**Kick-off: brick colour sorter kit**

Schools and hobby clubs want a robotics kit that ends in a machine doing a real job. We will offer a tabletop machine that sorts toy bricks by colour, for builders aged ten and up. Plan for 150,000 kits a year.

What it must do:
- Take twenty 2 x 4 bricks, loaded by hand, and deliver them one at a time. A brick is 31.8 x 15.8 x 9.6 mm plus 1.8 mm studs and weighs 2.3 g. The full load, 0.5 N, may bear on the brick being taken.
- Read each brick's colour and drop it into one of at least nine bins. These are our stock trays, 40 mm across and 20 mm high. They stand still on the table, so that a child can take one away during a run.
- Sort twenty bricks within two minutes.

Limits:
- Table space 600 x 340 mm with every moving part at its furthest, bins excluded. Height 320 mm. Mass 1.1 kg with cells.
- 9 V supply from replaceable cells that any shop sells. Dry indoor use.
- Nothing may break when a child blocks a moving part. Toy electrical safety to EN 62115.
- Children build it, take it apart and make other machines from it without tools. Closed electrical units may stay closed.
- It must join our building system: 8 mm hole pitch, 4.9 mm round holes with counterbores 6.0 mm wide and 0.8 mm deep, and cross axles 4.7 mm across.

Factory cost should stay under 60 euros a kit, without bricks.

We are a toy maker with a toolroom, a moulding hall, printing and assembly lines. Our suppliers cover pressed, turned and die-cast metal, wire and springs, extrusions, rubber, sheet and board packaging, motors, electronics and cable sets.

## Design

The forces here are tiny: one brick weighs 0.02 N and a full load 0.5 N. What is hard is getting a light plastic brick to move when it should, reaching nine bins from one spot, and surviving children.

**Getting bricks to slide**

Twenty bricks side by side take 20 x 15.8 = 316 mm. A belt would carry them, but needs its own motor, and I already expect three: one to release a brick, one to aim and one more for the bins. A sloping chute feeds itself. ABS on ABS has a friction of about 0.3, so it needs more than 17 degrees. At 30 degrees the top of this chute would stand about 322 mm high, over the limit. I take 5 in 12, or 22.6 degrees, a fall of 0.42. The chute hangs on an axle and a strut of whole holes sets the slope, so there is no angle to set by eye. The rails stand 32.2 mm apart, 0.4 mm more than a brick is long.

**Nine trays that stand still**

A carousel of trays would need only one motor, but the trays must not move. So an arm swings under the chute's exit and the brick slides down it, also at 22.6 degrees.

The chute's side and the slew motor leave a swing of 120 degrees. The arm's end reaches 117 mm from the slew axis, where a 40 mm tray takes 19.7 degrees, so one row holds seven. Nine in one row need a radius of 20 / sin 7.5° = 153 mm. The machine already reaches 189 mm behind the slew axis, which makes 342 mm, over the limit. Instead the last 60 mm of the arm becomes a lip that tilts through 60 degrees. Raised, it falls 27.6 degrees and ends at 117 mm. Lowered, it hangs almost upright and ends at 66 mm. The inner row has three places clear of the frame's feet, so there are ten in all. The lowered lip ends 24 mm above the table, 4 mm over the trays.

**Taking one brick**

A rack would push the brick out, but must reverse and know where to stop. A crank turns once per brick and brings the rod back by itself. The crank pin sits 16 mm out on a 40-tooth gear used as a disc, and the link is 48 mm long. With the hub 8 mm below the wrist, the stroke is √(64² − 8²) − √(32² − 8²) = 32.5 mm. The rod starts 1.3 mm clear of the brick and takes its centre 7.3 mm past the floor's edge, so it tips off. The disc's inner cross holes, at 8 mm, would give only about 16 mm, and the centre has 23.9 mm to go.

The rod is a ten-module cross axle in two beam holes 28 mm apart. An axle ties the motor's mast to the chute, so the push stays between them.

**One servo, three times**

Three different drives would suit the three axes better, but the cost aim and 450,000 units a year favour one set of moulds. The servo has a brushed 9 V motor and a spur train of 48:1. The motor could stall the hub at about 0.5 N m with 2 A. The controller's bridge holds it to 1 A, which leaves 0.5 x (1 − 0.06) / (2 − 0.06) = 0.24 N m, with 60 mA taken for running free. I rate it at 0.17 N m for short moves, and at 170 rpm unloaded.

- Ejector: 0.17 N m at 16 mm is about 10 N, against 0.5 N.
- Tilt: the lip is pinned straight to the hub. Even 50 g at its end needs 0.05 x 9.81 x 0.06 = 0.03 N m.
- Slew: mitre gears and a 12-tooth pinion on a 56-tooth ring give 4.67:1. With a fifth lost, that is 0.63 N m, and 219 degrees a second unloaded. If the arm counts as 140 g at 80 mm, reaching that speed in 0.1 s takes 0.0009 x 38 = 0.034 N m. The motor's 12 g rotor takes more: 0.00072 x 178 = 0.13 N m at the hub, of the 0.17 rated.

The hub turns directly in the ABS shells. Ball bearings would take out its 0.2 mm of radial play, but a sliding brick does not notice it, and the cost does. The gears between motor and hub run on 2 mm steel pins held at both ends. At 0.24 N m the hub gear's teeth carry 0.24 / 0.009 = 27 N. The three slow gears next to it are glass-filled nylon, for root stresses that I estimate at up to 65 MPa. The faster ones are acetal. An encoder wheel passes 180 windows per hub turn, so one channel's edges give one degree.

**Seeing, thinking and power**

The colour sensor looks down on the lowest brick from about 10 mm. It lights red, green and blue in turn and reads one receiver. Two off-axis lenses make lamp and receiver meet on the brick, and a baffle keeps direct light out.

Six AA cells give 9 V and weigh 138 g. Six C cells, at about 65 g each, would bring the machine to 1.2 kg. A resettable fuse and a transistor switch that blocks reversed cells guard the supply, and each servo has a 0.5 A resettable fuse for long stalls. Four flat six-core cables with latching plugs hang in free loops. The tilt motor's loop has slack for the slew.

**Pieces a child can reuse**

Apart from the cables, everything outside the closed units is a building element on the 8 mm grid. At this volume these are injection moulded. Beams are ABS, with pockets that leave a 1.8 mm web between holes, so the walls stay even and light. Pins and axles are acetal, for spring and low friction. Kit gears are PA6, apart from the acetal turntable ring. The beams have 1 degree of draft from a middle parting line. The push rod is gated at its tail, because a gate mark on its arms would run through the guides. A pin's lip has a 35 degree back, so that fingers can push it in and pull it out; I expect under 20 N. The boards are made to our own layouts; motors, display, cells, contacts and screws are bought.

**Building it**

Servos, sensor and controller arrive closed. The child pins the base round the slew servo, then adds the turntable, the left frame with its mast, and the feet. The arm follows, then the chute with its sensor, the ejector, and the controller with its cables. Arm, lip and crank are set by hand before zeroing. The cell cover unclips with a fingernail.

**Check against the brief**

- Twenty bricks, one at a time: there is room for all, with the lowest at the exit and nineteen between the rails, which reach at least 4 mm past the queue. That they leave singly every time is to be tested.
- 0.5 N on the brick taken: met, with at least 9 N at any crank angle before friction in the guides.
- Nine trays, standing still: ten places by geometry. Where the bricks land is to be tested.
- Colour reading: to be tested.
- Two minutes: I reckon 0.5 s to read, 1 s to aim, 1 s to push and 0.6 s to slide, so about a minute. To be tested.
- Space: met, about 525 x 310 mm of 600 x 340, and 280 mm high of 320.
- Mass: estimated at 0.95 kg, to be weighed.
- 9 V from shop cells: met, 6 x 1.5 V. Dry indoor use needs no seals, and there are none.
- Blocked parts: to be tested. The weak place is the slew pinion's upper bearing, a connector on two pins. I expect it to lift at about 0.2 N m on the arm and the teeth to skip soon after. Nothing should break there, but the child must press it home and zero again. If lip or crank stops dead, the rotor's 0.11 J hits the gears on top of the steady load. That must be worked out before release, and may call for a slipping clutch.
- EN 62115: to be tested.
- No tools: to be tested. Nothing outside the closed units needs one, but I expect up to 55 N to press an axle into a cross hole and 45 N to pass a long pin through the turntable's lugs, which is a lot for a child of ten. If it is too much, the cross holes' grip must be shortened and the lugs' holes eased.
- Building system: met, with 8 mm pitch, 4.9 mm holes, 6.0 x 0.8 mm counterbores and 4.7 mm axles. The corner connectors' two side holes have a counterbore outside only, but take a pin from either side. The turntable's and controller's holes also lack the inner one.
- Cost: not costed, so the 60 euros are not shown and need quotes before release. One servo design, plain bearings, gravity feed and shared elements serve it.

Three more weaknesses stay open. There are no home switches or end stops; the slew needs a stop, as a wrong zero can drive the arm into the chute. There is no emergency stop, only a key that ends the program; the buyer must say whether that will do. And worn bricks with a friction near 0.4 have almost no slope to spare and may lodge at a guide rail's upright or in the lip's notch; they need a steeper chute and arm, for which the height leaves 40 mm.

**Holes that fit our beams**

In a plain hole a pin's collar and lip find no seat, so the corner connectors' side holes have the system's counterbore outside. One inside would need a mould slide within the angle. Instead the hole ends 0.8 mm short there, as in the mounting lugs, and the lip snaps behind it. That leaves 7.0 − 0.8 = 6.2 mm between collar and lip, the same as a beam's 7.8 − 2 x 0.8.

The 40-tooth gear's inner cross holes lie 8 mm from its centre and its round holes 8 x √2 = 11.3 mm; at 7 and 14 mm they would miss a beam's holes. The controller's upper and lower lugs stand 13 x 8 = 104 mm apart, and 16 mm, or two holes, behind its lower side holes. At 100 mm, or 12.5 holes, a straight beam would fit its side holes but not both lugs.

design.py (build123d, millimetres) builds the pieces and their assembly, and ends with product, the parts list, where each made piece names the folder of its shop programs. Its other words: bodies: what moves as one, the first standing still; joins: how the copies of a body hold; joints: a tree, each at 0 in the pose drawn; loops: pins that close a linkage; couples: gears, screws, belts and cables; followers: pushed along until they touch; cables: drawn only; order: each copy with the way it comes from, and how far; show: about six seconds of the product at work; pushed: stays until it is moved on; yearly: how many are made in a year; spec: the ratings, loads, sizes and flows of such a product; drives: what moves each axis; tools: tool points with their payload. Part 1 of 3:

FILE: design.py
"""Brick colour sorter, built from a robotics kit: chute, ejector, slewing arm with a tilting lip, controller and colour sensor."""

import math
from functools import cache

from build123d import *


# The kit's moulds hold pins, axles and their holes to 0.01, which their light grips need; all other fits allow 0.1 a piece.
PITCH = 8
DRAFT, BORE_DRAFT = 1, 0.6
BEAM_W, BEAM_T = 7.4, 7.8
HOLE_D = 4.9
CBORE_D, CBORE_DEPTH = 6.0, 0.8  # 6.2 leaves a rim too thin to fill
POCKET_W, POCKET_R, POCKET_WEB = 5.0, 3.6, 1.8
BEND = math.degrees(math.atan2(4, 3))  # bent beams follow the 3-4-5 triangle
RAMP_HOLES = 2  # the ramp beams end flush with the arm's strips, clear of the chute's fence
AXLE_D, AXLE_ARM, AXLE_SHORT = 4.7, 1.8, 0.4  # 0.2 of running play in a round hole
CROSS_D, CROSS_ARM, GRIP = 4.68, 1.84, 5.2  # a cross hole grips the axle's four tips, over this length
SOFT_CROSS_D = 4.65  # in rubber, and in PA6, whose holes grow as it is conditioned
SLIP_CROSS_D = 4.8  # an axle slips through a servo's hub discs, and only the gear between them grips it
PIN_D, SMOOTH_D, PIN_BORE = 4.92, 4.7, 3.1
COLLAR_D, PIN_SLOT, SLOT_DEPTH = 5.8, 1.2, 5.8
LIP_D, LIP_RAMP = 5.3, 35  # a pin's lip and the slope of its back: fingers push it in and pull it out with under 20 N
SLEEVE_D, FLANGE_T = 6.7, 1.2  # bushes, joiners and sockets have a fuller waist, so that it fills
ADDENDUM, DEDENDUM, BACKLASH, PRESSURE_ANGLE = 0.85, 1.2, 0.2, 20  # stub teeth, in modules
GEAR_FACE, GEAR_WEB = 3.7, 1.7
CRANK_R, GEAR_HOLES_R = 2 * PITCH, PITCH * math.sqrt(2)  # the large gear's outer cross holes and its pin holes
BEVEL_TEETH, BEVEL_D = 12, 13.2
PINION_TEETH, RING_TEETH, INNER_TEETH = 12, 56, 24
TABLE_RISE, TABLE_R, TABLE_WALL = 12, 22, 2  # lug holes from the middle plane; bearing ring
FINGER_W, FINGER_T, FINGER_BARB = 7, 1.2, 0.5
BRICK_L, BRICK_W, BRICK_H, BRICK_WALL = 31.8, 15.8, 9.6, 1.2
STUD_D, STUD_H, TUBE_D = 4.8, 1.8, 6.6

# ---------------------------------------------------------------- servo: x toward the hub, y toward the rear lugs, z the hub's axis
SERVO_WALL = 1.3
HUB_R, JOURNAL_R, HUB_FACE, HUB_BACK = 12, 10.8, 11.9, 4.1
PEG_D, PEG_RIB, PEG_R, PEG_L = 3, 1.6, 6, 4  # ribbed drive pegs between hub gear and discs
NECK_H, NECK_Z, NOSE_Z = 11.7, 7.6, 6
CARRIER_Z, COVER_Z, DRUM_Z = 10.6, 15.8, 19.8
DRUM, DRUM_R, DRUM_BADGE, COVER_R = (-64, -16), 20, 26, 12.2
SPLIT_X = -52  # where the grey carrier meets the shells
FRONT_LUG = [(-n * PITCH, -2 * PITCH) for n in (1, 2, 3)]
REAR_LUG, LUG_SLOPE = [(-n * PITCH, PITCH) for n in (7, 8, 9)], 9  # and the length of its sloping end
BOX_X, BOX_H, BOX_Z = -100, 19, -9  # socket box
BULKHEAD_X = -84.8
PLATE_Z, PLATE_T, PLATE_X = 7, 1.5, -77.5  # motor plate
RIBS, RIB_STEP, RIB_FIRST, RIB_GROOVE = 7, 8.5, 247, 2  # grooves round the drum: their number, angles and width
MOTOR_D, MOTOR_L, MOTOR_BOSS, MOTOR_SCREWS = 24, 24, 6, 8
SHAFT_D, SHAFT_FLAT, PIN_SEAT, PIN_SLIP, GEAR_BORE = 2, 1.5, 1.98, 2.16, 2.2
BOSS_D, PIN_BOSS = 4.4, 4.1  # for screws and for pins
BRIDGE_D, BRIDGE_HOLE = 11.6, 7.4  # the motor plate reaches round the first cluster to the top of the second one's pin
GEAR_PINS = [(-6, 12), (-6, 12), (-6, 14), (-1.3, 16)]  # foot and length of the steel pins from idler to first cluster
PILOT_D, CLEAR_D = 1.75, 2.4  # for 2.2 tapping screws
NECK_SCREWS = [(-15.5, 8.6), (-44, 8.6)]
REAR_SCREW, REAR_PEG = (-82, -30), (-82, -1.5)
# Each mesh from the hub back to the motor: module, teeth on the hub's side, teeth on the motor's side; 48:1 in all.
MESHES = [(0.9, 20, 13), (0.9, 13, 10), (0.75, 20, 10), (0.6, 27, 9), (0.5, 40, 30), (0.5, 30, 10)]
MESH_WAYS = [192, 160, 187, 222]  # from each axis to the next, along the neck
ENCODER_TEETH, ENCODER_WINDOWS = 32, 12
LAYER_A, LAYER_B, LAYER_C, LAYER_D = (10.9, 13.4), (3.3, 6.0), (0.2, 3.0), (-3.9, -0.1)  # heights of the four planes of gears
END_PLAY = 0.2
GATE_R, GATE_WAY, WELL_D, WELL_DEPTH = 3, 45, 2.6, 0.6  # where a gear runs close under its neighbour, its gate's vestige lies in a well
WHEEL_T = 1.2
ENCODER_BOARD = (15, 22, 1.0)

# ---------------------------------------------------------------- controller: x across, y toward the motor sockets, z out of the face
CASE_W, CASE_L, CASE_R, CASE_WALL, CASE_OVER_LUGS = 66, 95, 6, 1.6, 72
FLOOR_Z, FLOOR_T, CAP_L = -22, 1.5, 7.7
BAY_W, BAY_L, BAY_Z, BAY_WALL = 56, 92, -38.5, 1.3
WINDOW, WINDOW_Y = (41, 28), 19
KEY, BACK_KEY, KEY_Y, BACK_KEY_Y, ARROW_X, ARROW_L = 10, 7, -11, -23.5, 9.7, 11
KEY_TOP, KEY_WALL, KEY_PLAY, KEY_FLANGE = 0.8, 1.2, 0.2, 0.8
KEY_TRAVEL, PILL_D, PILL_T = 0.7, 3, 0.5
SIDE_HOLES = [(12, -8), (20, -8), (28, -8), (12, -16)]
SLITS, SLIT_PITCH, SLIT_W, SLIT_IN = 5, 3.2, 1.1, 9  # the speaker's slits reach that far over the face
PORT_PITCH = 14.5
MAIN_BOARD, MAIN_Z = (61, 106, 1.6), -19.1
DISPLAY_BOARD, DISPLAY_Y, DISPLAY_Z = (43, 74, 1.2), 2, -8.6
CASE_SCREWS = [(-24.2, -29.2), (-24.2, 29.2), (24.2, -14.6), (24.2, 14.6)]  # between the cells
DISPLAY_SCREWS = [(0, 36.5), (-14, -31), (14, -31)]
CAP_PEGS, CAP_PEG_D = [(-12.4, 44), (12.4, 44)], 2.5
MOUNT_X, MOUNT_Y, MOUNT_Z, MOUNT_T = 3 * PITCH, 6.5 * PITCH, -4 * PITCH, 7  # lugs on the back, in step with the side holes
CELL_D, CELL_L, CELL_PITCH, CELL_Z = 14.3, 50.3, 14.6, -30.8  # IEC R6 (AA)
CONTACT_X, CONTACT_T, CONTACT_W = 26.25, 0.25, 9
TAB_X, TAB_W, TAB_HOLE = 25.6, 1.2, 1.4
LEAF_W, LEAF_L, LEAF_SPAN = 4, 8, 48.4  # the free leaves still press on the shortest cell, 49.2, when their strips lie back on the walls
CLIP_W, CLIP_T, CLIP_Z, CLIP_BARB, CLIP_WINDOW = 12, 1.2, -31, 0.6, 6
SPEAKER, SPEAKER_D, SPEAKER_H = (22, 0), 12, 5.5
JACK_W, JACK_H, JACK_L = 12.6, 13, 12
PLUG_W, PLUG_H, PLUG_IN, PLUG_OUT = 9.65, 6.6, 10, 4  # 6P6C modular plug
PLUG_PITCH, PLUG_WIRE = 1.02, 0.45  # its six contacts
TAIL_ROWS, TAIL_STAGGER, TAIL_L, TAIL_HOLE = 10.7, 2.54, 2.2, 0.8  # a socket's staggered tails, from its mouth
JACK_PEG_D, JACK_PEG_SPAN, JACK_PEG_AT, JACK_PEG_HOLE = 2.3, 10.16, 4.6, 2.4  # and its two pegs
HEADER, HEADER_WAYS, HEADER_PITCH, HEADER_PIN, HEADER_HOLE = (-12, 0), 11, 1.27, 0.4, 0.65  # from main board to display board
USB_W, USB_H, USB_L = 12, 11, 16  # USB type B
USB_PINS = [(x, -USB_H / 2, z) for x, z in ((1.25, -15), (-1.25, -15), (-1.25, -13), (1.25, -13))]
USB_LEGS, USB_PIN_HOLE, USB_LEG_HOLE = [(x, -USB_H / 2, -10.29) for x in (6.02, -6.02)], 0.9, 2.3
CORE_D, LEAD_D = 2.2, 1.0

# ---------------------------------------------------------------- colour sensor: x from the lenses to the socket, z away from the lug
SENSOR_L, SENSOR_W, SENSOR_WALL, SENSOR_R = 43, 23, 1.4, 4
SENSOR_FLOOR, SENSOR_SPLIT, SENSOR_TOP = -10.3, 2, 11.5
SENSOR_LUG = [(16.9 + n * PITCH, -2 * PITCH) for n in range(3)]
SENSOR_COLLAR = 3  # the grey socket end stands behind the hood
SENSOR_SCREWS = [(21, -6.5), (21, 6.5)]
SENSOR_BOARD, SENSOR_BOARD_Z = (35, 19, 1.2), -7.7
LENS_D, LENS_Y, LENS_FLANGE, OPTIC_X = 6, 3.8, 1, 15
LENS_R, BAFFLE_T = 8.5, 1  # both lenses are cut from one sphere on the sensor's axis, so their beams cross 10 mm ahead
LAMP_LEADS = [(1.5 + 0.9 * (-1) ** n, (n - 1.5) * 1.27) for n in range(4)]  # red, cathode, green, blue; the holder staggers them
RECEIVER_LEADS, OPTIC_LEAD, LEAD_HOLE = [(1.5, -1.27), (1.5, 1.27)], 0.5, 0.9

SLEW_HUB, TABLE, PINION = (13, 3, 3), (16, 3, 6.5), (13, 6, 6.5)
EJECTOR_HUB, LINK_HOLES = (13, 24, 17), 7
ROD_X, ROD_Z, ROD_HOLES, GUIDES = 17, 19, 10, (11.5, 15)  # the push rod, and the planes of its two guides
CHUTE_PIVOT, PIVOT_HOLE = (10, 9, 18), (-6, 0, 3)
PROP_FOOT, PROP_HOLE, PROP_SPAN = (21, 9, 2), 10, 20
CONTROLLER_FOOT, STRUT_FOOT, STRUT_SPAN = (-6, 11, 3), (5, 11, 4), 8
SPINE_END, POST_FOOT, POST_SPAN = 5, 1, 6
RAIL_FOOT, RAIL_POST, RAIL_RISE = -10, -5, 4
SLEW_POSE, LIP_POSE, CRANK_POSE = 37, 15, 165
SLEW_RANGE, TILT_RANGE = [-85, 35], [-50, 10]  # raised, the lip still falls 5 degrees more than the arm
QUEUE = ["Orange", "Magenta", "Blue", "Lavender", "Pink", "Red", "Blue", "Orange", "White", "Green",
         "Yellow", "Pale pink", "Purple", "Orange", "Red", "Pink", "Green", "Yellow", "Red", "Pale pink"]

X, Y, Z = Vector(1, 0, 0), Vector(0, 1, 0), Vector(0, 0, 1)
UP, DOWN = (Align.CENTER, Align.CENTER, Align.MIN), (Align.CENTER, Align.CENTER, Align.MAX)
CUT, KEEP, ASIDE = Mode.SUBTRACT, Mode.INTERSECT, Mode.PRIVATE


# ================================================================ features that many pieces share
def polar(start, length, angle):
    return start[0] + length * math.cos(math.radians(angle)), start[1] + length * math.sin(math.radians(angle))


def bearing(start, end):
    return math.degrees(math.atan2(end[1] - start[1], end[0] - start[0]))


def corner_angle(a, b, opposite):
    """The angle between the sides a and b of a triangle."""
    return math.degrees(math.acos((a * a + b * b - opposite * opposite) / (2 * a * b)))


def drafted(profile, z0, z1, angle=DRAFT):
    """The profile, true to size at z0, drawn to z1 with draft."""
    solids = []
    for face in profile.faces():
        prism = Solid.extrude(Pos(0, 0, z0 - face.center().Z) * face, (0, 0, z1 - z0))
        walls = [f for f in prism.faces() if abs(f.normal_at().Z) < 0.5]
        solids.append(prism.draft(walls, Plane((0, 0, z0), z_dir=(0, 0, z1 - z0)), angle))
    return Part(solids)


def both_ways(profile, half, angle=DRAFT):
    """The profile drawn both ways from a parting line at z = 0."""
    return drafted(profile, 0, half, angle) + drafted(profile, 0, -half, angle)


def oblong(x0, x1, y0, y1, radius=0):
    with BuildSketch() as outline:
        with Locations(((x0 + x1) / 2, (y0 + y1) / 2)):
            Rectangle(x1 - x0, y1 - y0)
        if radius:
            fillet(outline.vertices(), radius)
    return outline.sketch


def discs(d, *centres):
    with BuildSketch() as outline:
        with Locations(*centres):
            Circle(d / 2)
    return outline.sketch


def block(x0, x1, y0, y1, z0, z1):
    return Solid.make_box(x1 - x0, y1 - y0, z1 - z0, Plane((x0, y0, z0)))


def turned(*profile):
    """A solid of revolution about z, from (radius, z) corners."""
    with BuildPart() as body:
        with BuildSketch(Plane.XZ):
            Polygon(*profile, align=None)
        revolve(axis=Axis.Z)
    return body.part


def cross(d, arm):
    with BuildSketch() as section:
        Rectangle(d + 1, arm)
        Rectangle(arm, d + 1)
        Circle(d / 2, mode=KEEP)
    return section.sketch


@cache
def pin_hole():
    """The core of a pin hole along z: narrowest in the middle, with a counterbore at each face."""
    lean, step, face = math.tan(math.radians(DRAFT)), BEAM_T / 2 - CBORE_DEPTH, BEAM_T / 2 + 0.1
    half = [(HOLE_D / 2 + step * lean, step), (CBORE_D / 2, step), (CBORE_D / 2 + (face - step) * lean, face), (0, face)]
    return turned(*[(r, -z) for r, z in half[::-1]], (HOLE_D / 2, 0), *half)


def grip_core(d, half):
    """The core of a seat along z that grips: straight in the middle, with a lead-in at each end."""
    land, mouth = min(GRIP / 2, half - 0.5), d / 2 + 0.15
    return turned((0, -half), (mouth, -half), (d / 2, -land), (d / 2, land), (mouth, half), (0, half))


@cache
def cross_hole(half=PITCH / 2, d=CROSS_D):
    """The core of a cross hole along z: drafted flanks, and tips that grip."""
    with BuildPart() as core:
        add(both_ways(cross(d + 1, CROSS_ARM), half, -DRAFT))
        add(grip_core(d, half), mode=KEEP)
    return core.part


def mount_core():
    """The hole of a mounting lug along z, counterbored outside; a pin's lip snaps behind the inner face."""
    return turned((0, -BEAM_T / 2), (HOLE_D / 2, -BEAM_T / 2), (HOLE_D / 2, BEAM_T / 2 - CBORE_DEPTH), (CBORE_D / 2, BEAM_T / 2 - CBORE_DEPTH), (CBORE_D / 2, 2 * PITCH), (0, 2 * PITCH))


def cross_core(z0, z1, d=CROSS_D):
    """A straight cross core, for side-drawn holes."""
    return Solid.extrude(Pos(0, 0, z0) * cross(d, CROSS_ARM).face(), (0, 0, z1 - z0))


def flank(module, teeth, radius):
    """Half the angle that an involute tooth takes at that radius."""
    base = module * teeth / 2 * math.cos(math.radians(PRESSURE_ANGLE))
    involute = lambda angle: math.tan(angle) - angle
    return math.degrees((math.pi - BACKLASH) / (2 * teeth) + involute(math.radians(PRESSURE_ANGLE)) - involute(math.acos(min(base / radius, 1))))


def toothed(teeth, side):
    """A gear's outline with a tooth on +x. side: (radius, half angle) from root to tip; the last three lie on the flank's arc."""
    rise, fall = ([polar((0, 0), r, way * angle) for r, angle in side] for way in (-1, 1))
    with BuildLine(mode=ASIDE) as tooth:
        for points in (rise, fall):
            ThreePointArc(*points[-3:])
            if len(points) > 3:
                Line(*points[:2])
        Line(rise[-1], fall[-1])
        Line(fall[0], polar((0, 0), side[0][0], 360 / teeth - side[0][1]))
    return Face(Wire([edge.rotate(Axis.Z, 360 * n / teeth) for n in range(teeth) for edge in tooth.edges()]))


def flank_radii(module, teeth):
    pitch = module * teeth / 2
    root, tip, base = pitch - DEDENDUM * module, pitch + ADDENDUM * module, pitch * math.cos(math.radians(PRESSURE_ANGLE))
    start = base if base > root + 0.1 * module else root
    return [root] * (start > root) + [start, (start + tip) / 2, tip]


def spur(module, teeth, z0, z1):
    side = [(r, flank(module, teeth, r)) for r in flank_radii(module, teeth)]
    return Solid.extrude(Pos(0, 0, z0) * toothed(teeth, side), (0, 0, z1 - z0))


# ================================================================ beams
def leg_holes(legs):
    """Hole centres of a beam whose legs, (holes, angle), start at one hole."""
    return [(0, 0)] + [polar((0, 0), n * PITCH, angle) for holes, angle in legs for n in range(1, holes)]


def liftarm(legs, crossed=()):
    """A beam with holes along z; the legs listed in crossed end in a cross hole."""
    holes = leg_holes(legs)
    ends = [Location(polar((0, 0), (legs[n][0] - 1) * PITCH, legs[n][1]), legs[n][1]) for n in crossed]
    with BuildPart() as beam:
        with BuildSketch(mode=ASIDE) as outline:
            for count, angle in legs:
                with Locations(polar((0, 0), (count - 1) * PITCH / 2, angle)):
                    SlotCenterToCenter((count - 1) * PITCH, BEAM_W, rotation=angle)
        add(both_ways(outline.sketch, BEAM_T / 2))
        with BuildSketch(mode=ASIDE) as pocket:
            Rectangle(PITCH, POCKET_W)
            with GridLocations(PITCH, 0, 2, 1):
                Circle(POCKET_R, mode=CUT)
        pockets = [drafted(pocket.sketch, side * BEAM_T / 2, side * POCKET_WEB / 2) for side in (1, -1)]
        with Locations(*[Location(polar((0, 0), (n + 0.5) * PITCH, angle), angle) for count, angle in legs for n in range(count - 1)]):
            add(pockets, mode=CUT)
        with Locations(*[hole for hole in holes if all((end.position - Vector(hole)).length > 1 for end in ends)]):
            add(pin_hole(), mode=CUT)
        if ends:
            with Locations(*ends):
                add(cross_hole(), mode=CUT)
    return beam.part


ANGLED = {"l_beam_2x4": ([(4, 0), (2, 90)], [0]), "l_beam_3x5": ([(5, 0), (3, 90)], []),
          "bent_beam_4x4": ([(4, 180), (4, BEND)], [0, 1]), "bent_beam_4x6": ([(4, 180), (6, BEND)], [0, 1])}


def make_beam_3():
    return liftarm([(3, 0)])


def make_beam_5():
    return liftarm([(5, 0)])


def make_beam_7():
    return liftarm([(7, 0)])


def make_beam_9():
    return liftarm([(9, 0)])


def make_beam_11():
    return liftarm([(11, 0)])


def make_beam_13():
    return liftarm([(13, 0)])


def make_beam_15():
    return liftarm([(15, 0)])


def make_ramp_beam_3():
    """A beam three modules long, two holes and a nose that lies over the slope of the servo's rear lug, so that the arm's head is one floor"""
    last, half = (RAMP_HOLES - 1) * PITCH, BEAM_W / 2
    heel = last + 2 * PITCH - LUG_SLOPE - 0.4  # where the nose's underside leaves the beam's
    tip = heel + BEAM_W - 1
    with BuildPart() as beam:
        add(liftarm([(RAMP_HOLES, 0)]))
        with BuildSketch(mode=ASIDE) as nose:
            Polygon((last, -half), (heel, -half), (tip, half - 1), (tip, half), (last, half), align=None)
            with Locations((last, 0)):
                Circle(CBORE_D / 2 + 0.3, mode=CUT)
        add(both_ways(nose.sketch, BEAM_T / 2))
        with BuildSketch(mode=ASIDE) as pocket:
            Polygon((last, -POCKET_W / 2), (heel - 0.5, -POCKET_W / 2), (heel - 0.5 + POCKET_W, POCKET_W / 2), (last, POCKET_W / 2), align=None)
            with Locations((last, 0)):
                Circle(POCKET_R, mode=CUT)
        add([drafted(pocket.sketch, side * BEAM_T / 2, side * POCKET_WEB / 2) for side in (1, -1)], mode=CUT)
    return beam.part


def make_l_beam_2x4():
    return liftarm(*ANGLED["l_beam_2x4"])


def make_l_beam_3x5():
    return liftarm(*ANGLED["l_beam_3x5"])


def make_bent_beam_4x4():
    return liftarm(*ANGLED["bent_beam_4x4"])


def make_bent_beam_4x6():
    return liftarm(*ANGLED["bent_beam_4x6"])


# ================================================================ pins, axles and connectors
def pin_end(d, modules=1):
    """One side of a pin along +z from the middle of its collar: slotted, with a ramped lip that snaps into the last counterbore.
    Each half of the lip is an arc of the shank's size, set off across the slot, so that it is round when the slot closes."""
    collar, r, rise = CBORE_DEPTH + 0.05, d / 2, (LIP_D - d) / 2
    tip = modules * PITCH - (PITCH - BEAM_T) / 2
    lip, run = tip - CBORE_DEPTH, 1 / math.tan(math.radians(LIP_RAMP))
    crest = lip + rise * run
    with BuildPart() as end:
        add(turned((0, 0), (COLLAR_D / 2, 0), (COLLAR_D / 2, collar), (r, collar), (r, crest + 0.05), (0, crest + 0.05)))
        with GridLocations(0, 2 * rise, 1, 2):
            add(turned((0, lip - 0.05 * run), (r - rise - 0.05, lip - 0.05 * run), (r, crest), (r, crest + 0.1), (r - rise - 0.05, tip), (0, tip)))
        Cylinder(PIN_BORE / 2, tip, align=UP, mode=CUT)
        add(block(-PITCH, PITCH, -PIN_SLOT / 2, PIN_SLOT / 2, tip - SLOT_DEPTH, tip), mode=CUT)
    return end.part


def pin(d, modules):
    with BuildPart() as body:
        add(pin_end(d, modules))
        add(pin_end(d), rotation=(180, 0, 0))
    return body.part


def make_friction_pin():
    return pin(PIN_D, 1)


def make_long_pin():
    return pin(PIN_D, 2)


def make_smooth_pin():
    return pin(SMOOTH_D, 1)


def axle(modules):
    half, lead = (modules * PITCH - AXLE_SHORT) / 2, 0.5
    with BuildPart() as body:
        extrude(cross(AXLE_D + 1, AXLE_ARM), amount=half + 1, both=True)
        add(turned((0, -half), (AXLE_D / 2 - lead, -half), (AXLE_D / 2, lead - half), (AXLE_D / 2, half - lead), (AXLE_D / 2 - lead, half), (0, half)), mode=KEEP)
    return body.part


def axle_pin(d):
    with BuildPart() as body:
        add(axle(2))
        split(bisect_by=Plane.XY, keep=Keep.TOP)
        add(pin_end(d), rotation=(180, 0, 0))
        Cylinder(PIN_BORE / 2, CBORE_DEPTH, align=DOWN)
    return body.part


def make_axle_pin():
    return axle_pin(PIN_D)


def make_smooth_axle_pin():
    return axle_pin(SMOOTH_D)


def make_axle_2():
    return axle(2)


def make_axle_3():
    return axle(3)


def make_axle_4():
    return axle(4)


def make_axle_5():
    return axle(5)


def make_axle_6():
    return axle(6)


def make_axle_7():
    return axle(7)


def make_axle_8():
    return axle(8)


def make_axle_10():
    return axle(10)


def spool(length):
    """A sleeve along z with a flange at each end and a cross hole."""
    half = [(SLEEVE_D / 2, length / 2 - FLANGE_T - 0.3), (BEAM_W / 2, length / 2 - FLANGE_T), (BEAM_W / 2, length / 2), (0, length / 2)]
    with BuildPart() as body:
        add(turned(*[(r, -z) for r, z in half[::-1]], *half))
        add(cross_core(-length, length), mode=CUT)
    return body.part


def make_bush():
    return spool(BEAM_T)


def make_half_bush():
    return spool(BEAM_T / 2)


def make_axle_joiner():
    return spool(PITCH + BEAM_T)


def angle_connector(*ways):
    """A barrel with a pin hole along z, and an axle socket toward each of the ways."""
    mouth = PITCH + BEAM_T / 2
    sockets = [Plane((0, 0, 0), x_dir=Z, z_dir=way).location for way in ways]
    with BuildPart() as body:
        add(both_ways(discs(BEAM_W, (0, 0)), BEAM_T / 2))
        with Locations(*sockets):
            add(turned((0, 1), (SLEEVE_D / 2, 1), (SLEEVE_D / 2, mouth - FLANGE_T - 0.3), (BEAM_W / 2, mouth - FLANGE_T), (BEAM_W / 2, mouth), (0, mouth)))
            add(cross_core(PITCH / 2, mouth), mode=CUT)
        add(pin_hole(), mode=CUT)
    return body.part


def make_end_connector():
    return angle_connector(X)


def make_elbow_connector():
    return angle_connector(X, Y)


def cross_block(holes):
    """A cross hole along y at the origin, and pin holes along z in a row on +x."""
    last = holes * PITCH
    with BuildPart() as body:
        with BuildSketch(mode=ASIDE) as plan:
            Rectangle(PITCH, BEAM_T)
            with Locations((last / 2, 0)):
                SlotCenterToCenter(last, BEAM_W)
        add(both_ways(plan.sketch, BEAM_T / 2))
        with BuildSketch(Plane.XZ):
            Circle(BEAM_W / 2)
            Rectangle(PITCH / 2 + 0.2, BEAM_W, align=(Align.MIN, Align.CENTER))
            add(oblong(PITCH / 2 + 0.2, last + PITCH, -PITCH, PITCH))
        extrude(amount=PITCH, both=True, mode=KEEP)
        add(cross_core(-PITCH, PITCH), rotation=(90, 0, 0), mode=CUT)
        with Locations(*[(n * PITCH, 0) for n in range(1, holes + 1)]):
            add(pin_hole(), mode=CUT)
    return body.part


def make_cross_block():
    return cross_block(1)


def make_long_cross_block():
    return cross_block(2)


CORNER_HOLES = [(0, 0), (2 * PITCH, 0), (0, 2 * PITCH)]
CORNER_PINS = [Plane(along * n * PITCH + out * PITCH / 2, x_dir=Z, z_dir=out).location for along, out in ((X, -Y), (Y, -X)) for n in (0, 2)]
CORNER_EYES = [Plane(along * PITCH, x_dir=Z, z_dir=out).location for along, out in ((X, -Y), (Y, -X))]


def make_corner_connector():
    """Joins two beams at a right angle by four pins of its own."""
    web = 4.2
    with BuildPart() as body:
        add(both_ways(oblong(0, 2 * PITCH, -web / 2, web / 2) + oblong(-web / 2, web / 2, 0, 2 * PITCH), web / 2))
        add(both_ways(discs(BEAM_W, *CORNER_HOLES), BEAM_T / 2))
        with Locations(*CORNER_EYES):
            add(Solid.make_cylinder(BEAM_W / 2, MOUNT_T, Plane((0, 0, BEAM_T / 2 - MOUNT_T))))  # it ends short inside the angle, where no core can form a counterbore
            add(mount_core(), mode=CUT)
        with Locations(*CORNER_PINS):
            Cylinder(COLLAR_D / 2, PITCH / 4, align=DOWN)
            add(pin_end(PIN_D))
        with Locations(*CORNER_HOLES):
            add(pin_hole(), mode=CUT)
    return body.part


def make_rubber_joiner():
    with BuildPart() as body:
        with BuildSketch(mode=ASIDE) as outline:
            with Locations((PITCH / 2, 0)):
                SlotCenterToCenter(PITCH, BEAM_W)
        add(both_ways(outline.sketch, BEAM_T / 2))
        with Locations((0, 0), (PITCH, 0)):
            add(cross_hole(d=SOFT_CROSS_D), mode=CUT)
    return body.part


# ================================================================ kit gears (module 1), turntable and brick
def kit_gear(teeth, holes, crosses):
    with BuildPart() as gear:
        add(spur(1, teeth, -GEAR_FACE / 2, GEAR_FACE / 2))
        for side in (1, -1):
            add(drafted(discs(teeth - 6.5, (0, 0)), side * GEAR_FACE / 2, side * GEAR_WEB / 2), mode=CUT)
        add(both_ways(discs(BEAM_W, *holes, *crosses) & discs(teeth - 1.9, (0, 0)), BEAM_T / 2))
        with Locations(*holes):
            add(pin_hole(), mode=CUT)
        with Locations(*crosses):
            add(cross_hole(d=SOFT_CROSS_D), mode=CUT)
    return gear.part


def make_gear_24():
    return kit_gear(24, [polar((0, 0), PITCH / math.sqrt(2), 45 + 90 * n) for n in range(4)], [(0, 0)])


def make_gear_40():
    inner, outer = [polar((0, 0), PITCH, 90 * n) for n in range(4)], [Location(polar((0, 0), CRANK_R, 90 * n), 45) for n in range(4)]
    return kit_gear(40, [polar((0, 0), GEAR_HOLES_R, 45 + 90 * n) for n in range(4)], [(0, 0), *inner, *outer])


def make_pinion_12():
    """A double-bevel pinion: spur teeth whose ends are coned."""
    tip, half, land = PINION_TEETH / 2 + 1, BEAM_T / 2, 1.8
    with BuildPart() as gear:
        add(spur(1, PINION_TEETH, -half, half))
        add(turned((0, -half), (tip - half + land, -half), (tip, -land), (tip, land), (tip - half + land, half), (0, half)), mode=KEEP)
        add(cross_hole(d=SOFT_CROSS_D), mode=CUT)
    return gear.part


def make_bevel_12():
    """A mitre gear below its apex, which is the origin; its teeth are those of the spur gear on its back cone."""
    cone, virtual = BEVEL_TEETH / math.sqrt(2), BEVEL_TEETH * math.sqrt(2)
    rays = [(math.tan(math.pi / 4 + math.atan((r - cone) / cone)), flank(1, virtual, r) * math.sqrt(2)) for r in flank_radii(1, virtual)]
    toe, back = PITCH / 2 + 0.1, PITCH - 0.1
    with BuildPart() as gear:
        loft([Pos(0, 0, -depth) * toothed(BEVEL_TEETH, [(depth * slope, angle) for slope, angle in rays]) for depth in (back, toe)], ruled=True)
        Cylinder(BEVEL_D / 2, PITCH, align=DOWN, mode=KEEP)
        add(cross_core(-PITCH, 0, SOFT_CROSS_D), mode=CUT)
    return gear.part


def table_lug(foot, root):
    """A three-hole lug of the turntable in its own plane, y toward the holes."""
    with BuildSketch() as lug:
        with Locations((0, TABLE_RISE)):
            SlotCenterToCenter(2 * PITCH, BEAM_W)
        Polygon((-foot, root), (foot, root), (foot, TABLE_RISE), (-foot, TABLE_RISE), align=None)
    return lug.sketch


TABLE_FLANGE, TABLE_DECK = (-5, -3.2), (2, 4)
LUG_OUT = 2 * PITCH + BEAM_T / 2
LUG_IN = LUG_OUT - MOUNT_T
TABLE_HOLES = [(n * PITCH, TABLE_RISE, 2 * PITCH) for n in (-1, 0, 1)]


def lug_gap(up):
    """The room between a pair of lugs, which widens away from the ring."""
    return drafted(oblong(-2 * PITCH, 2 * PITCH, 0.15 - LUG_IN, LUG_IN - 0.15), 0, up * 2 * PITCH, -0.7)


def table_lugs(foot, root, up):
    """Both lugs, drawn out sideways; the web under the holes is relieved from outside."""
    with BuildPart() as lugs:
        add(drafted(table_lug(foot, root), LUG_IN - 0.2, LUG_OUT))
        add(drafted(oblong(-PITCH, PITCH, root + 1, TABLE_RISE - BEAM_W / 2), LUG_OUT, LUG_IN + 3), mode=CUT)
        with Locations(*TABLE_HOLES):
            add(mount_core(), mode=CUT)  # they grip the long pins that pass through, so that the arm has no play
        mirror(about=Plane.XY)
    return lugs.part.rotate(Axis.X, 90 * up) - lug_gap(up)


def make_turntable_base():
    with BuildPart() as base:
        add(drafted(discs(2 * TABLE_R, (0, 0)), TABLE_FLANGE[0], TABLE_DECK[0] - 0.1))
        add(drafted(discs(2 * (TABLE_R - TABLE_WALL), (0, 0)), TABLE_DECK[0], TABLE_FLANGE[1]), mode=CUT)
        add(drafted(discs(INNER_TEETH + 6, (0, 0)), TABLE_FLANGE[1], TABLE_FLANGE[1] + 1))
        add(spur(1, INNER_TEETH, TABLE_FLANGE[0], 0), mode=CUT)
        add(table_lugs(0.75 * PITCH, -TABLE_FLANGE[0] - 0.5, -1))
    return base.part


FINGER_IN = TABLE_R + 0.2
FINGER_HOOK = TABLE_FLANGE[0] - 0.1


def finger_window():
    """The core that comes down through the deck to form a finger's barb."""
    return drafted(oblong(FINGER_IN - FINGER_BARB - 0.6, FINGER_IN, -FINGER_W / 2, FINGER_W / 2), FINGER_HOOK, TABLE_DECK[1], -0.7)


def make_turntable_top():
    """The ring gear. A pilot ring centres it in the base, and four fingers snap under the base's flange."""
    hook = FINGER_HOOK
    with BuildPart() as top:
        add(spur(1, RING_TEETH, -TABLE_DECK[0], TABLE_DECK[1]))
        add(drafted(discs(RING_TEETH - 6, (0, 0)), -TABLE_DECK[0], TABLE_DECK[0]), mode=CUT)
        add(drafted(discs(2 * (TABLE_R - TABLE_WALL - 0.2), (0, 0)) - discs(2 * (TABLE_R - 2 * TABLE_WALL), (0, 0)), TABLE_DECK[0], -TABLE_DECK[0]))
        add(drafted(discs(INNER_TEETH - 1, (0, 0)), *TABLE_DECK, -DRAFT), mode=CUT)
        with BuildSketch(Plane.XZ, mode=ASIDE) as finger:
            Polygon((FINGER_IN, TABLE_DECK[0]), (FINGER_IN, hook), (FINGER_IN - FINGER_BARB - 0.4, hook), (FINGER_IN - FINGER_BARB - 0.4, hook - 0.3),
                    (FINGER_IN + 0.2, hook - 1.7), (FINGER_IN + FINGER_T - 0.15, hook - 1.7), (FINGER_IN + FINGER_T, TABLE_DECK[0]), align=None)
        arm = extrude(finger.sketch, amount=FINGER_W / 2, both=True, mode=ASIDE)
        with PolarLocations(0, 4, start_angle=45):
            add(arm)
            add(finger_window(), mode=CUT)
        add(table_lugs(PITCH + 2, TABLE_DECK[1] - 0.5, 1))
    return top.part


def make_brick():
    studs = [(x * PITCH, y * PITCH) for x in (-0.5, 0.5) for y in (-1.5, -0.5, 0.5, 1.5)]
    tubes, ceiling = [(0, n * PITCH) for n in (-1, 0, 1)], BRICK_H - BRICK_WALL
    with BuildPart() as brick:
        add(drafted(oblong(-BRICK_W / 2, BRICK_W / 2, -BRICK_L / 2, BRICK_L / 2), 0, BRICK_H, 0.7))
        add(drafted(discs(STUD_D, *studs), BRICK_H, BRICK_H + STUD_H))
        add(drafted(oblong(BRICK_WALL - BRICK_W / 2, BRICK_W / 2 - BRICK_WALL, BRICK_WALL - BRICK_L / 2, BRICK_L / 2 - BRICK_WALL), 0, ceiling, 0.7), mode=CUT)
        add(drafted(discs(TUBE_D, *tubes) - discs(STUD_D, *tubes), 0, ceiling, -0.7))
        add(drafted(discs(STUD_D - 2 * BRICK_WALL, *studs), ceiling, ceiling + STUD_H), mode=CUT)
    return brick.part


# ================================================================ servo
def gear_axes():
    """Hub, idler, third, second and first cluster, input idler, motor."""
    spans = [module * (a + b) / 2 for module, a, b in MESHES]
    axes = [(0, 0)]
    for span, way in zip(spans, MESH_WAYS):
        axes.append(polar(axes[-1], span, way))
    turn = corner_angle(spans[5], math.dist(DRUM, axes[-1]), spans[4])
    return axes + [polar(DRUM, spans[5], bearing(DRUM, axes[-1]) - turn), DRUM]


AXES = gear_axes()
ENCODER = polar(DRUM, MESHES[5][0] * (MESHES[5][2] + ENCODER_TEETH) / 2, 180)
BOX_Y = (DRUM[1] - BOX_H / 2, DRUM[1] + BOX_H / 2)
BLOCK_X, BLOCK_Y = -85.5, (-33.5, 2)  # the square back of the carrier


def neck_outline(inset):
    with BuildSketch() as outline:
        Polygon((0, NECK_H - inset), (SPLIT_X + 6 + inset / 2, NECK_H - inset), (SPLIT_X + inset, NECK_H - 6 - inset / 2), (SPLIT_X + inset, inset - NECK_H), (0, inset - NECK_H), align=None)
    return outline.sketch


def cover_outline(inset):
    """The pear-shaped gear cover that runs from the drum to the first cluster."""
    large, small = DRUM_R - 0.6 - inset, COVER_R - inset
    spread, way = math.degrees(math.acos((large - small) / math.dist(DRUM, AXES[4]))), bearing(DRUM, AXES[4])
    with BuildSketch() as outline:
        with Locations(AXES[4]):
            Circle(small)
        Polygon(polar(DRUM, large, way - spread), polar(AXES[4], small, way - spread), polar(AXES[4], small, way + spread), polar(DRUM, large, way + spread), align=None)
    return outline.sketch


def bridge_outline(grow):
    """From the first cluster's axis to the second's, tapering."""
    large, small = BRIDGE_D / 2 + grow, PIN_BOSS / 2 + grow
    spread, way = math.degrees(math.acos((large - small) / math.dist(AXES[4], AXES[3]))), bearing(AXES[4], AXES[3])
    with BuildSketch() as outline:
        add(discs(2 * large, AXES[4]) + discs(2 * small, AXES[3]))
        Polygon(polar(AXES[4], large, way - spread), polar(AXES[3], small, way - spread), polar(AXES[3], small, way + spread), polar(AXES[4], large, way + spread), align=None)
    return outline.sketch


def shell_body(inset, tab):
    """Neck, gear cover, drum and tab of a shell above z = 0, or the room inside them."""
    with BuildPart() as body:
        add(drafted(discs(2 * (DRUM_R + 0.2 - inset), DRUM), 0, DRUM_Z - inset))
        fillet(body.edges().sort_by(Axis.Z)[-1], 2 - inset)
        add(drafted(cover_outline(inset), 0, COVER_Z - inset))
        add(drafted(neck_outline(inset), 0, NECK_Z - inset))
        add(drafted(bridge_outline(SERVO_WALL + 0.4 - inset) & oblong(AXES[4][0], 0, -NECK_H, NECK_H), 0, PLATE_Z + PLATE_T + END_PLAY + SERVO_WALL - inset))
        relief = discs(2 * (HUB_R + 0.4 + inset), (0, 0)) + oblong(-HUB_R / 2 - inset, 0, -HUB_R - 2, HUB_R + 2)
        add(drafted(relief, NOSE_Z - inset, NECK_Z, -DRAFT), mode=CUT)
        add(drafted(discs(2 * (HUB_R + 0.1) - 1.5 * inset, (0, 0)), 0, NOSE_Z))
        add(drafted(oblong(tab[0] + inset, DRUM[0], tab[1] + inset, tab[2] - inset, 2.5 - inset), CARRIER_Z - inset, COVER_Z - inset))
    return body.part


def lug_outline(holes, root, slope_to):
    """A three-hole lug that stands on the line y = root and slopes down to x = slope_to."""
    (near, y), (far, _) = sorted((holes[0], holes[-1]), key=lambda hole: abs(hole[0] - slope_to))
    out, way = math.copysign(1, y), math.copysign(1, slope_to - near)
    shoulder = (near + way * BEAM_W / 2 / math.sqrt(2), y + out * BEAM_W / 2 / math.sqrt(2))
    corners = [(far - way * BEAM_W / 2, y), (far - way * BEAM_W / 2, root), (slope_to, root), shoulder, (near, y)]
    with BuildSketch() as lug:
        with Locations(holes[1]):
            SlotCenterToCenter(2 * PITCH, BEAM_W)
        Polygon(*corners[::int(out * way)], align=None)
    return lug.sketch


GEAR_TAB, PLAIN_TAB = (BOX_X, *BOX_Y), (BOX_X + 4, DRUM[1], DRUM[1] + 12)


def shell(tab, bosses):
    """A shell that opens toward -z. bosses: (centre, z of its end, z of the wall that it stands on, hole, z of the hole's floor)."""
    rear_lug = lug_outline(REAR_LUG, PITCH - BEAM_W / 2, REAR_LUG[2][0] - LUG_SLOPE)
    with BuildPart() as body:
        add(shell_body(0, tab))
        add(block(2 * BOX_X, SPLIT_X, -3 * DRUM_R, DRUM_R, -1, CARRIER_Z), mode=CUT)
        plate = oblong(BLOCK_X, DRUM[0] - 5, *BLOCK_Y, 2) + oblong(REAR_LUG[2][0] - 8, REAR_LUG[0][0], BLOCK_Y[1] - 8, PITCH - 3) + rear_lug
        add(drafted(plate, CARRIER_Z, HUB_FACE))
        add(drafted(rear_lug, CARRIER_Z, HUB_BACK))
        add(shell_body(SERVO_WALL, tab), mode=CUT)
        with Locations(*[(x, y, PITCH) for x, y in REAR_LUG]):
            add(pin_hole(), mode=CUT)
        inside = shell_body(SERVO_WALL / 2, tab)
        for centre, end, wall, hole, floor in bosses:
            boss = drafted(discs(PIN_BOSS if hole in (PIN_SEAT, PIN_SLIP) else BOSS_D, centre), end, wall - SERVO_WALL / 2, -DRAFT)
            add(boss & inside if end >= 0 else boss)
            if hole == PIN_SEAT:
                with Locations((*centre, end)):
                    Cylinder(hole / 2, floor - end, align=UP, mode=CUT)
            else:
                add(drafted(discs(hole, centre), end, floor, BORE_DRAFT), mode=CUT)
        add(drafted(discs(DRUM_BADGE, DRUM), DRUM_Z, DRUM_Z - 0.25, 30), mode=CUT)
        add(drafted(discs(CLEAR_D, REAR_SCREW, REAR_PEG), CARRIER_Z, HUB_FACE), mode=CUT)
    return body.part


def make_gear_shell():
    lug = lug_outline(FRONT_LUG, 0.5 - NECK_H, 1)
    with BuildPart() as body:
        add(shell(GEAR_TAB, [*[(at, 0, NECK_Z, PILOT_D, NECK_Z - 1) for at in NECK_SCREWS],
                             *[(at, layer[1] + END_PLAY, NECK_Z, PIN_SLIP, NECK_Z - 1.4) for at, layer in zip(AXES[1:], (LAYER_D, LAYER_C))],
                             (AXES[4], LAYER_A[1] + END_PLAY, COVER_Z, PIN_SLIP, COVER_Z - 1),
                             *[(at, LAYER_A[1] + END_PLAY, DRUM_Z, PIN_SLIP, DRUM_Z - 2) for at in (AXES[5], ENCODER)]]))
        add(drafted(lug, 0, BEAM_T / 2))
        add(drafted(lug & oblong(SPLIT_X, 0, -3 * PITCH, -HUB_R - 0.2), 0, -BEAM_T / 2))
        with Locations(*FRONT_LUG):
            add(pin_hole(), mode=CUT)
    return body.part


def make_plain_shell():
    seats = zip(AXES[1:], (LAYER_D, LAYER_D, LAYER_C, LAYER_B), (NECK_Z, NECK_Z, COVER_Z, COVER_Z), GEAR_PINS)
    with BuildPart() as body:
        add(mirror(shell(PLAIN_TAB, [*[(at, 0, NECK_Z, CLEAR_D + 0.1, NECK_Z) for at in NECK_SCREWS],
                                     *[(at, END_PLAY - layer[0], wall, PIN_SEAT, -foot) for at, layer, wall, (foot, _) in seats]]), Plane.XY, mode=ASIDE))
    return body.part


def socket_room(inset):
    """The room for the socket and the encoder board, open toward the gear shell, with a window for the plug, and one for the fork and the leads."""
    with BuildPart() as room:
        add(drafted(oblong(BOX_X + inset, BULKHEAD_X + SERVO_WALL - inset, BOX_Y[0] + inset, BOX_Y[1] - inset), CARRIER_Z, BOX_Z + inset))
        add(drafted(oblong(BOX_X - 1, PLATE_X - 2, DRUM[1] - 5.8, DRUM[1] + 5.8), CARRIER_Z, -JACK_W / 2 + 0.6))
    return room.part


def make_motor_carrier():
    """The ribbed grey middle of the drum, with the socket box, the motor plate and its bridge."""
    wall, lean = 1.8, 0.3
    with BuildPart() as body:
        with BuildSketch(mode=ASIDE) as outline:
            add(discs(2 * DRUM_R, DRUM) & oblong(BOX_X, SPLIT_X - 0.05, -2 * DRUM_R, DRUM_R))
            add(oblong(BLOCK_X, DRUM[0] - 5, *BLOCK_Y, 2))
            add(discs(RIB_GROOVE, *[polar(DRUM, DRUM_R + 0.1, RIB_FIRST + n * RIB_STEP) for n in range(RIBS)]), mode=CUT)
        box = oblong(BOX_X, BULKHEAD_X + SERVO_WALL, *BOX_Y, 1)
        for profile, bottom in ((outline.sketch, -CARRIER_Z), (box, BOX_Z)):
            add(drafted(profile, PLATE_Z, CARRIER_Z))
            add(drafted(profile, PLATE_Z, bottom, 0.7))
        with BuildSketch(mode=ASIDE) as room:
            add(discs(2 * (DRUM_R - wall - lean), DRUM))
            add(oblong(BULKHEAD_X + SERVO_WALL + lean, DRUM[0] - 6, BLOCK_Y[0] + wall, BLOCK_Y[1] - wall))
            add(discs(BOSS_D + 1, REAR_SCREW, REAR_PEG), mode=CUT)
        add(drafted(room.sketch, PLATE_Z, -CARRIER_Z, -0.7), mode=CUT)
        add(drafted(room.sketch, PLATE_Z + PLATE_T, CARRIER_Z, -DRAFT), mode=CUT)
        add(drafted(room.sketch & oblong(BOX_X, PLATE_X, *BOX_Y), PLATE_Z, PLATE_Z + PLATE_T, -DRAFT), mode=CUT)
        add(drafted(discs(BOSS_D, AXES[5], ENCODER), PLATE_Z + PLATE_T, CARRIER_Z))
        bridge = bridge_outline(0) + oblong(SPLIT_X - 1, AXES[4][0], AXES[4][1] - BRIDGE_D / 2, AXES[4][1] + BRIDGE_D / 2)
        add(drafted(bridge - discs(BRIDGE_HOLE, AXES[4]), PLATE_Z, PLATE_Z + PLATE_T))
        add(drafted(discs(PIN_BOSS - 0.2, AXES[3]), PLATE_Z, LAYER_B[1] + END_PLAY))
        for end in (PLATE_Z + PLATE_T, LAYER_B[1]):
            add(drafted(discs(PIN_SLIP - 0.06, AXES[3]), PLATE_Z, end, -DRAFT), mode=CUT)
        add(socket_room(SERVO_WALL), mode=CUT)
        add(drafted(discs(MOTOR_BOSS + 0.2, DRUM) + discs(2.2, *[polar(DRUM, MOTOR_SCREWS, a) for a in (90, 270)]), PLATE_Z, PLATE_Z + PLATE_T, -DRAFT), mode=CUT)
        with Locations(*[(x, y, PLATE_Z) for x, y in (AXES[5], ENCODER)]):
            Cylinder(PIN_SEAT / 2, CARRIER_Z, align=UP, mode=CUT)
        for side in (1, -1):
            add(drafted(discs(PILOT_D, REAR_SCREW), side * CARRIER_Z, side * (CARRIER_Z - 7), BORE_DRAFT), mode=CUT)
            add(drafted(discs(CLEAR_D - 0.2, REAR_PEG), side * CARRIER_Z, side * HUB_FACE))
    return body.part


HUB_HOLES = [polar((0, 0), PITCH, 90 * n) for n in range(4)]
HUB_PEGS = [polar((0, 0), PEG_R, 45 + 90 * n) for n in range(4)]
HUB_SHOULDER = NOSE_Z + END_PLAY - PITCH


def make_hub_disc():
    """Half of the output hub, about the middle of its holes; its journal runs in the shell."""
    with BuildPart() as disc:
        add(drafted(discs(2 * HUB_R, (0, 0)), HUB_SHOULDER, BEAM_T / 2))
        chamfer(disc.edges().sort_by(Axis.Z)[-1], 0.6)
        add(drafted(discs(2 * JOURNAL_R, (0, 0)), HUB_SHOULDER, -BEAM_T / 2))
        with PolarLocations(JOURNAL_R, 4):
            add(drafted(oblong(-1.5, 1, -1.7, 1.7), -BEAM_T / 2, HUB_SHOULDER), mode=CUT)
        with Locations(*HUB_HOLES):
            add(pin_hole(), mode=CUT)
        add(cross_hole(d=SLIP_CROSS_D), mode=CUT)
        with Locations(*HUB_PEGS):
            add(grip_core(PEG_D - 0.09, BEAM_T / 2), mode=CUT)
    return disc.part


def make_hub_gear():
    module, teeth, _ = MESHES[0]
    with BuildPart() as gear:
        add(spur(module, teeth, LAYER_D[0], -LAYER_D[0]))
        add(both_ways(discs(2 * PEG_R + PEG_D + 0.4, (0, 0)), HUB_BACK))
        add(both_ways(discs(PEG_D, *[polar((0, 0), PEG_R - 0.8, 90 * n) for n in range(4)]), HUB_BACK, -DRAFT), mode=CUT)
        add(cross_hole(HUB_BACK), mode=CUT)
        end = HUB_BACK + PEG_L
        with BuildPart(mode=ASIDE) as peg:
            add(turned((0, -end), (PEG_D / 2 - 0.3, -end), (PEG_D / 2, 0.3 - end), (PEG_D / 2, end - 0.3), (PEG_D / 2 - 0.3, end), (0, end)))
            add(both_ways(cross(PEG_D + 1, PEG_RIB), end + 1, BORE_DRAFT), mode=KEEP)
        with Locations(*HUB_PEGS):
            add(peg.part)
    return gear.part


def train_gear(*rims, bore=GEAR_BORE, shank=None, well=False):
    """A gear or cluster on a steel pin, from rims of (module, teeth, z0, z1)."""
    with BuildPart() as gear:
        for rim in rims:
            add(spur(*rim))
        if shank:
            add(shank)
        if well:
            top = rims[-1][-1]
            add(drafted(discs(WELL_D, polar((0, 0), GATE_R, GATE_WAY)), top, top - WELL_DEPTH), mode=CUT)
        Cylinder(bore / 2, 2 * DRUM_Z, mode=CUT)
    return gear.part


def make_output_idler():
    return train_gear((*MESHES[1][:2], *LAYER_D), well=True)


def make_third_cluster():
    return train_gear((MESHES[1][0], MESHES[1][2], LAYER_D[0], LAYER_C[0]), (*MESHES[2][:2], *LAYER_C), well=True)


def make_second_cluster():
    return train_gear((MESHES[2][0], MESHES[2][2], LAYER_C[0], LAYER_B[0]), (*MESHES[3][:2], *LAYER_B), well=True)


def make_first_cluster():
    module, _, teeth = MESHES[3]
    neck = LAYER_B[1] + 1
    return train_gear((module, teeth, LAYER_B[0], neck), (*MESHES[4][:2], *LAYER_A), shank=drafted(discs(module * (teeth + 2), (0, 0)), neck, LAYER_A[0], -DRAFT))


def make_input_idler():
    return train_gear((*MESHES[5][:2], *LAYER_A))


def shaft_flat(z0, z1):
    return block(SHAFT_FLAT - SHAFT_D / 2, SHAFT_D / 2, -SHAFT_D / 2, SHAFT_D / 2, z0, z1)

def make_motor_pinion():
    """Pressed onto the motor's shaft as far as its flat goes."""
    with BuildPart() as pinion:
        add(train_gear((MESHES[5][0], MESHES[5][2], *LAYER_A), bore=SHAFT_D - 0.04))
        add(shaft_flat(*LAYER_A))
    return pinion.part


def make_encoder_wheel():
    with BuildPart() as wheel:
        add(spur(MESHES[5][0], ENCODER_TEETH, LAYER_A[0], LAYER_A[0] + WHEEL_T))
        add(drafted(discs(BOSS_D, (0, 0)), LAYER_A[0] + WHEEL_T, LAYER_A[1]))
        with BuildSketch():
            Circle(GEAR_BORE / 2)
            with PolarLocations(5.3, ENCODER_WINDOWS):
                Trapezoid(1.7, 2.2, 83, rotation=90)
        extrude(amount=DRUM_Z, mode=CUT)
    return wheel.part


def seen_on(board, part, points):
    """Where points of a part fall on a board; both are placed in one frame."""
    return [tuple((board.inverse() * part * Pos(at)).position)[:2] for at in points]


def circuit_board(size, holes=(), notches=()):
    with BuildPart() as board:
        with BuildSketch():
            Rectangle(*size[:2])
            for notch in notches:
                add(notch, mode=CUT)
            for d, centres in holes:
                add(discs(d, *centres), mode=CUT)
        extrude(amount=size[2])
    return board.part


def make_encoder_board():
    return circuit_board(ENCODER_BOARD, socket_holes(ENCODER_CARD, SERVO_SOCKET, upright=True))


# ================================================================ controller
def case_section(inset, length):
    """The rounded channel of the face, or the room inside it."""
    with BuildPart() as body:
        add(drafted(oblong(inset - CASE_W / 2, CASE_W / 2 - inset, -length / 2, length / 2), FLOOR_Z, -inset, 0.7))
        fillet(body.edges().group_by(Axis.Z)[-1].filter_by(Axis.Y), CASE_R - inset)
    return body.part


def key_outline(kind, grow):
    with BuildSketch() as outline:
        if kind == "arrow":
            Polygon((0, -KEY / 2 - 1.5), (ARROW_L, 0), (0, KEY / 2 + 1.5), align=None)
        else:
            Rectangle(KEY, KEY if kind == "enter" else BACK_KEY)
        fillet(outline.vertices(), 1.4)
        if grow:
            offset(amount=grow)
    return outline.sketch


KEYS = [("enter", Location((0, KEY_Y))), ("back", Location((0, BACK_KEY_Y))), ("arrow", Location((ARROW_X, KEY_Y))), ("arrow", Location((-ARROW_X, KEY_Y), 180))]
KEY_PADS = [(0, KEY_Y), (0, BACK_KEY_Y), (ARROW_X + 3.7, KEY_Y), (-ARROW_X - 3.7, KEY_Y)]
PILL_Z = DISPLAY_Z + DISPLAY_BOARD[2] + KEY_TRAVEL
SIDES = [Plane((0, 0, 0), x_dir=side * Y, z_dir=side * X).location for side in (1, -1)]


PAD_OUT = CASE_OVER_LUGS / 2
PAD_IN = PAD_OUT - MOUNT_T


def side_cores(slits):
    """Pin holes and speaker slits of one side of the face, drawn toward +z."""
    holes = [(side * y, z) for y, z in SIDE_HOLES for side in (1, -1)]
    with BuildPart() as cores:
        with Locations(*[(y, z, PAD_OUT - BEAM_T / 2) for y, z in holes]):
            add(mount_core())
        if slits:
            with GridLocations(SLIT_PITCH, 0, SLITS, 1):
                add(drafted(oblong(-SLIT_W / 2, SLIT_W / 2, -14, 1), CASE_W / 2 - SLIT_IN, CASE_W / 2, -BORE_DRAFT))
    return cores.part


def side_pad():
    """The outside of a mounting pad on the +x side; its roof slopes down from the face."""
    (first, row), (last, _), (_, low), half = SIDE_HOLES[0], SIDE_HOLES[2], SIDE_HOLES[3], BEAM_T / 2
    with BuildPart() as pad:
        with BuildSketch(mode=ASIDE) as outline:
            SlotCenterPoint((first, (row + low) / 2), (first, low), BEAM_T)
            SlotCenterPoint(SIDE_HOLES[1], (last, row), BEAM_T)
            add(oblong(first - half, last + half, row, 0))
        add(SIDES[0] * drafted(outline.sketch, PAD_IN, PAD_OUT, BORE_DRAFT))
        with BuildSketch(Plane.XZ):
            Polygon((PAD_IN, -0.5), (PAD_OUT, row + half + 0.4), (PAD_OUT, FLOOR_Z), (PAD_IN, FLOOR_Z), align=None)
        extrude(amount=CASE_L, both=True, mode=KEEP)
    return pad.part


def pad_backing():
    """It hangs from the ceiling behind a pad, and makes the holes as long as a pin, whose lip snaps behind it."""
    first, half = SIDE_HOLES[0][0], BEAM_W / 2
    with BuildPart() as backing:
        for y, z in SIDE_HOLES[2:]:
            add(drafted(oblong(PAD_IN - 0.05, CASE_W / 2 - CASE_WALL + 0.2, first - half, y + half), -2, z - half, BORE_DRAFT))
    return backing.part


def make_controller_face():
    with BuildPart() as face:
        add(case_section(0, CASE_L))
        with PolarLocations(0, 2):
            add([side_pad(), mirror(side_pad(), Plane.XZ, mode=ASIDE)])
        add(case_section(CASE_WALL, CASE_L + 2), mode=CUT)
        with PolarLocations(0, 2):
            add([pad_backing(), mirror(pad_backing(), Plane.XZ, mode=ASIDE)])
        for side, slits in zip(SIDES, (True, False)):
            add(side * side_cores(slits), mode=CUT)
        add(drafted(oblong(-WINDOW[0] / 2, WINDOW[0] / 2, WINDOW_Y - WINDOW[1] / 2, WINDOW_Y + WINDOW[1] / 2, 1), -CASE_WALL, 0, -20), mode=CUT)
        add(drafted(oblong(-0.5, 0.5, KEY_Y, WINDOW_Y), 0, -0.3, 10), mode=CUT)  # the groove from window to enter key
        for kind, place in KEYS:
            add(place * drafted(key_outline(kind, KEY_PLAY), -CASE_WALL, 0, -DRAFT), mode=CUT)
        for centres, end in ((CASE_SCREWS, MAIN_Z + MAIN_BOARD[2]), (DISPLAY_SCREWS, DISPLAY_Z + DISPLAY_BOARD[2])):
            add(drafted(discs(BOSS_D, *centres), end, -CASE_WALL, -0.7))
            add(drafted(discs(PILOT_D, *centres), end, min(end + 10, 0.4 - CASE_WALL), BORE_DRAFT), mode=CUT)
    return face.part


def key_cap(kind):
    with BuildPart() as cap:
        add(drafted(key_outline(kind, KEY_FLANGE), -CASE_WALL - 0.1 - KEY_WALL, -CASE_WALL - 0.1))
        add(drafted(key_outline(kind, 0), -CASE_WALL - 0.1, KEY_TOP))
        chamfer(cap.edges().group_by(Axis.Z)[-1], 0.4)
        add(drafted(key_outline(kind, -KEY_WALL), -CASE_WALL - 0.1 - KEY_WALL, KEY_TOP - KEY_WALL), mode=CUT)
    return cap.part


def make_enter_key():
    return key_cap("enter")


def make_back_key():
    return key_cap("back")


def make_arrow_key():
    return key_cap("arrow")


def make_keypad():
    """A silicone mat on the display board: each dome carries a key and lowers the carbon pill that is moulded onto it."""
    base, top, pill = DISPLAY_Z + DISPLAY_BOARD[2], KEY_TOP - KEY_WALL, PILL_Z + PILL_T
    with BuildPart() as mat:
        add(drafted(oblong(-19, 19, BACK_KEY_Y - 4.8, KEY_Y + 6, 2), base, base + 1))
        with Locations(*KEY_PADS):
            add(turned((0, base), (4.4, base), (4.4, base + 1), (2.4, base + 3), (1.7, base + 3), (1.6, top), (0, top)))
            add(turned((0, pill), (PILL_D / 2, pill), (PILL_D / 2 + 0.1, base + 2.1), (2.1, base + 2.1), (3.4, base + 0.8), (3.5, base), (0, base)), mode=CUT)
    return mat.part


def make_carbon_pill():
    with BuildPart() as pill:
        Cylinder(PILL_D / 2, PILL_T, align=UP)
    return pill.part


CELL_ROW = [(n - 2.5) * CELL_PITCH for n in range(6)]
CONTACT_PINS = [(side * TAB_X, y) for side in (1, -1) for y in CELL_ROW]
SUPPLY_PINS = [CONTACT_PINS[6], CONTACT_PINS[11]]
MOUNTS = [(x * MOUNT_X, y * MOUNT_Y, MOUNT_Z) for y in (-1, 1) for x in (1, -1)]


def clip_window():
    """A clip of the cover catches in it, and a fingernail reaches behind the clip."""
    return block(-CLIP_W / 2 - 0.2, CLIP_W / 2 + 0.2, BAY_L / 2 - 2, BAY_L, CLIP_Z, CLIP_Z + CLIP_WINDOW)
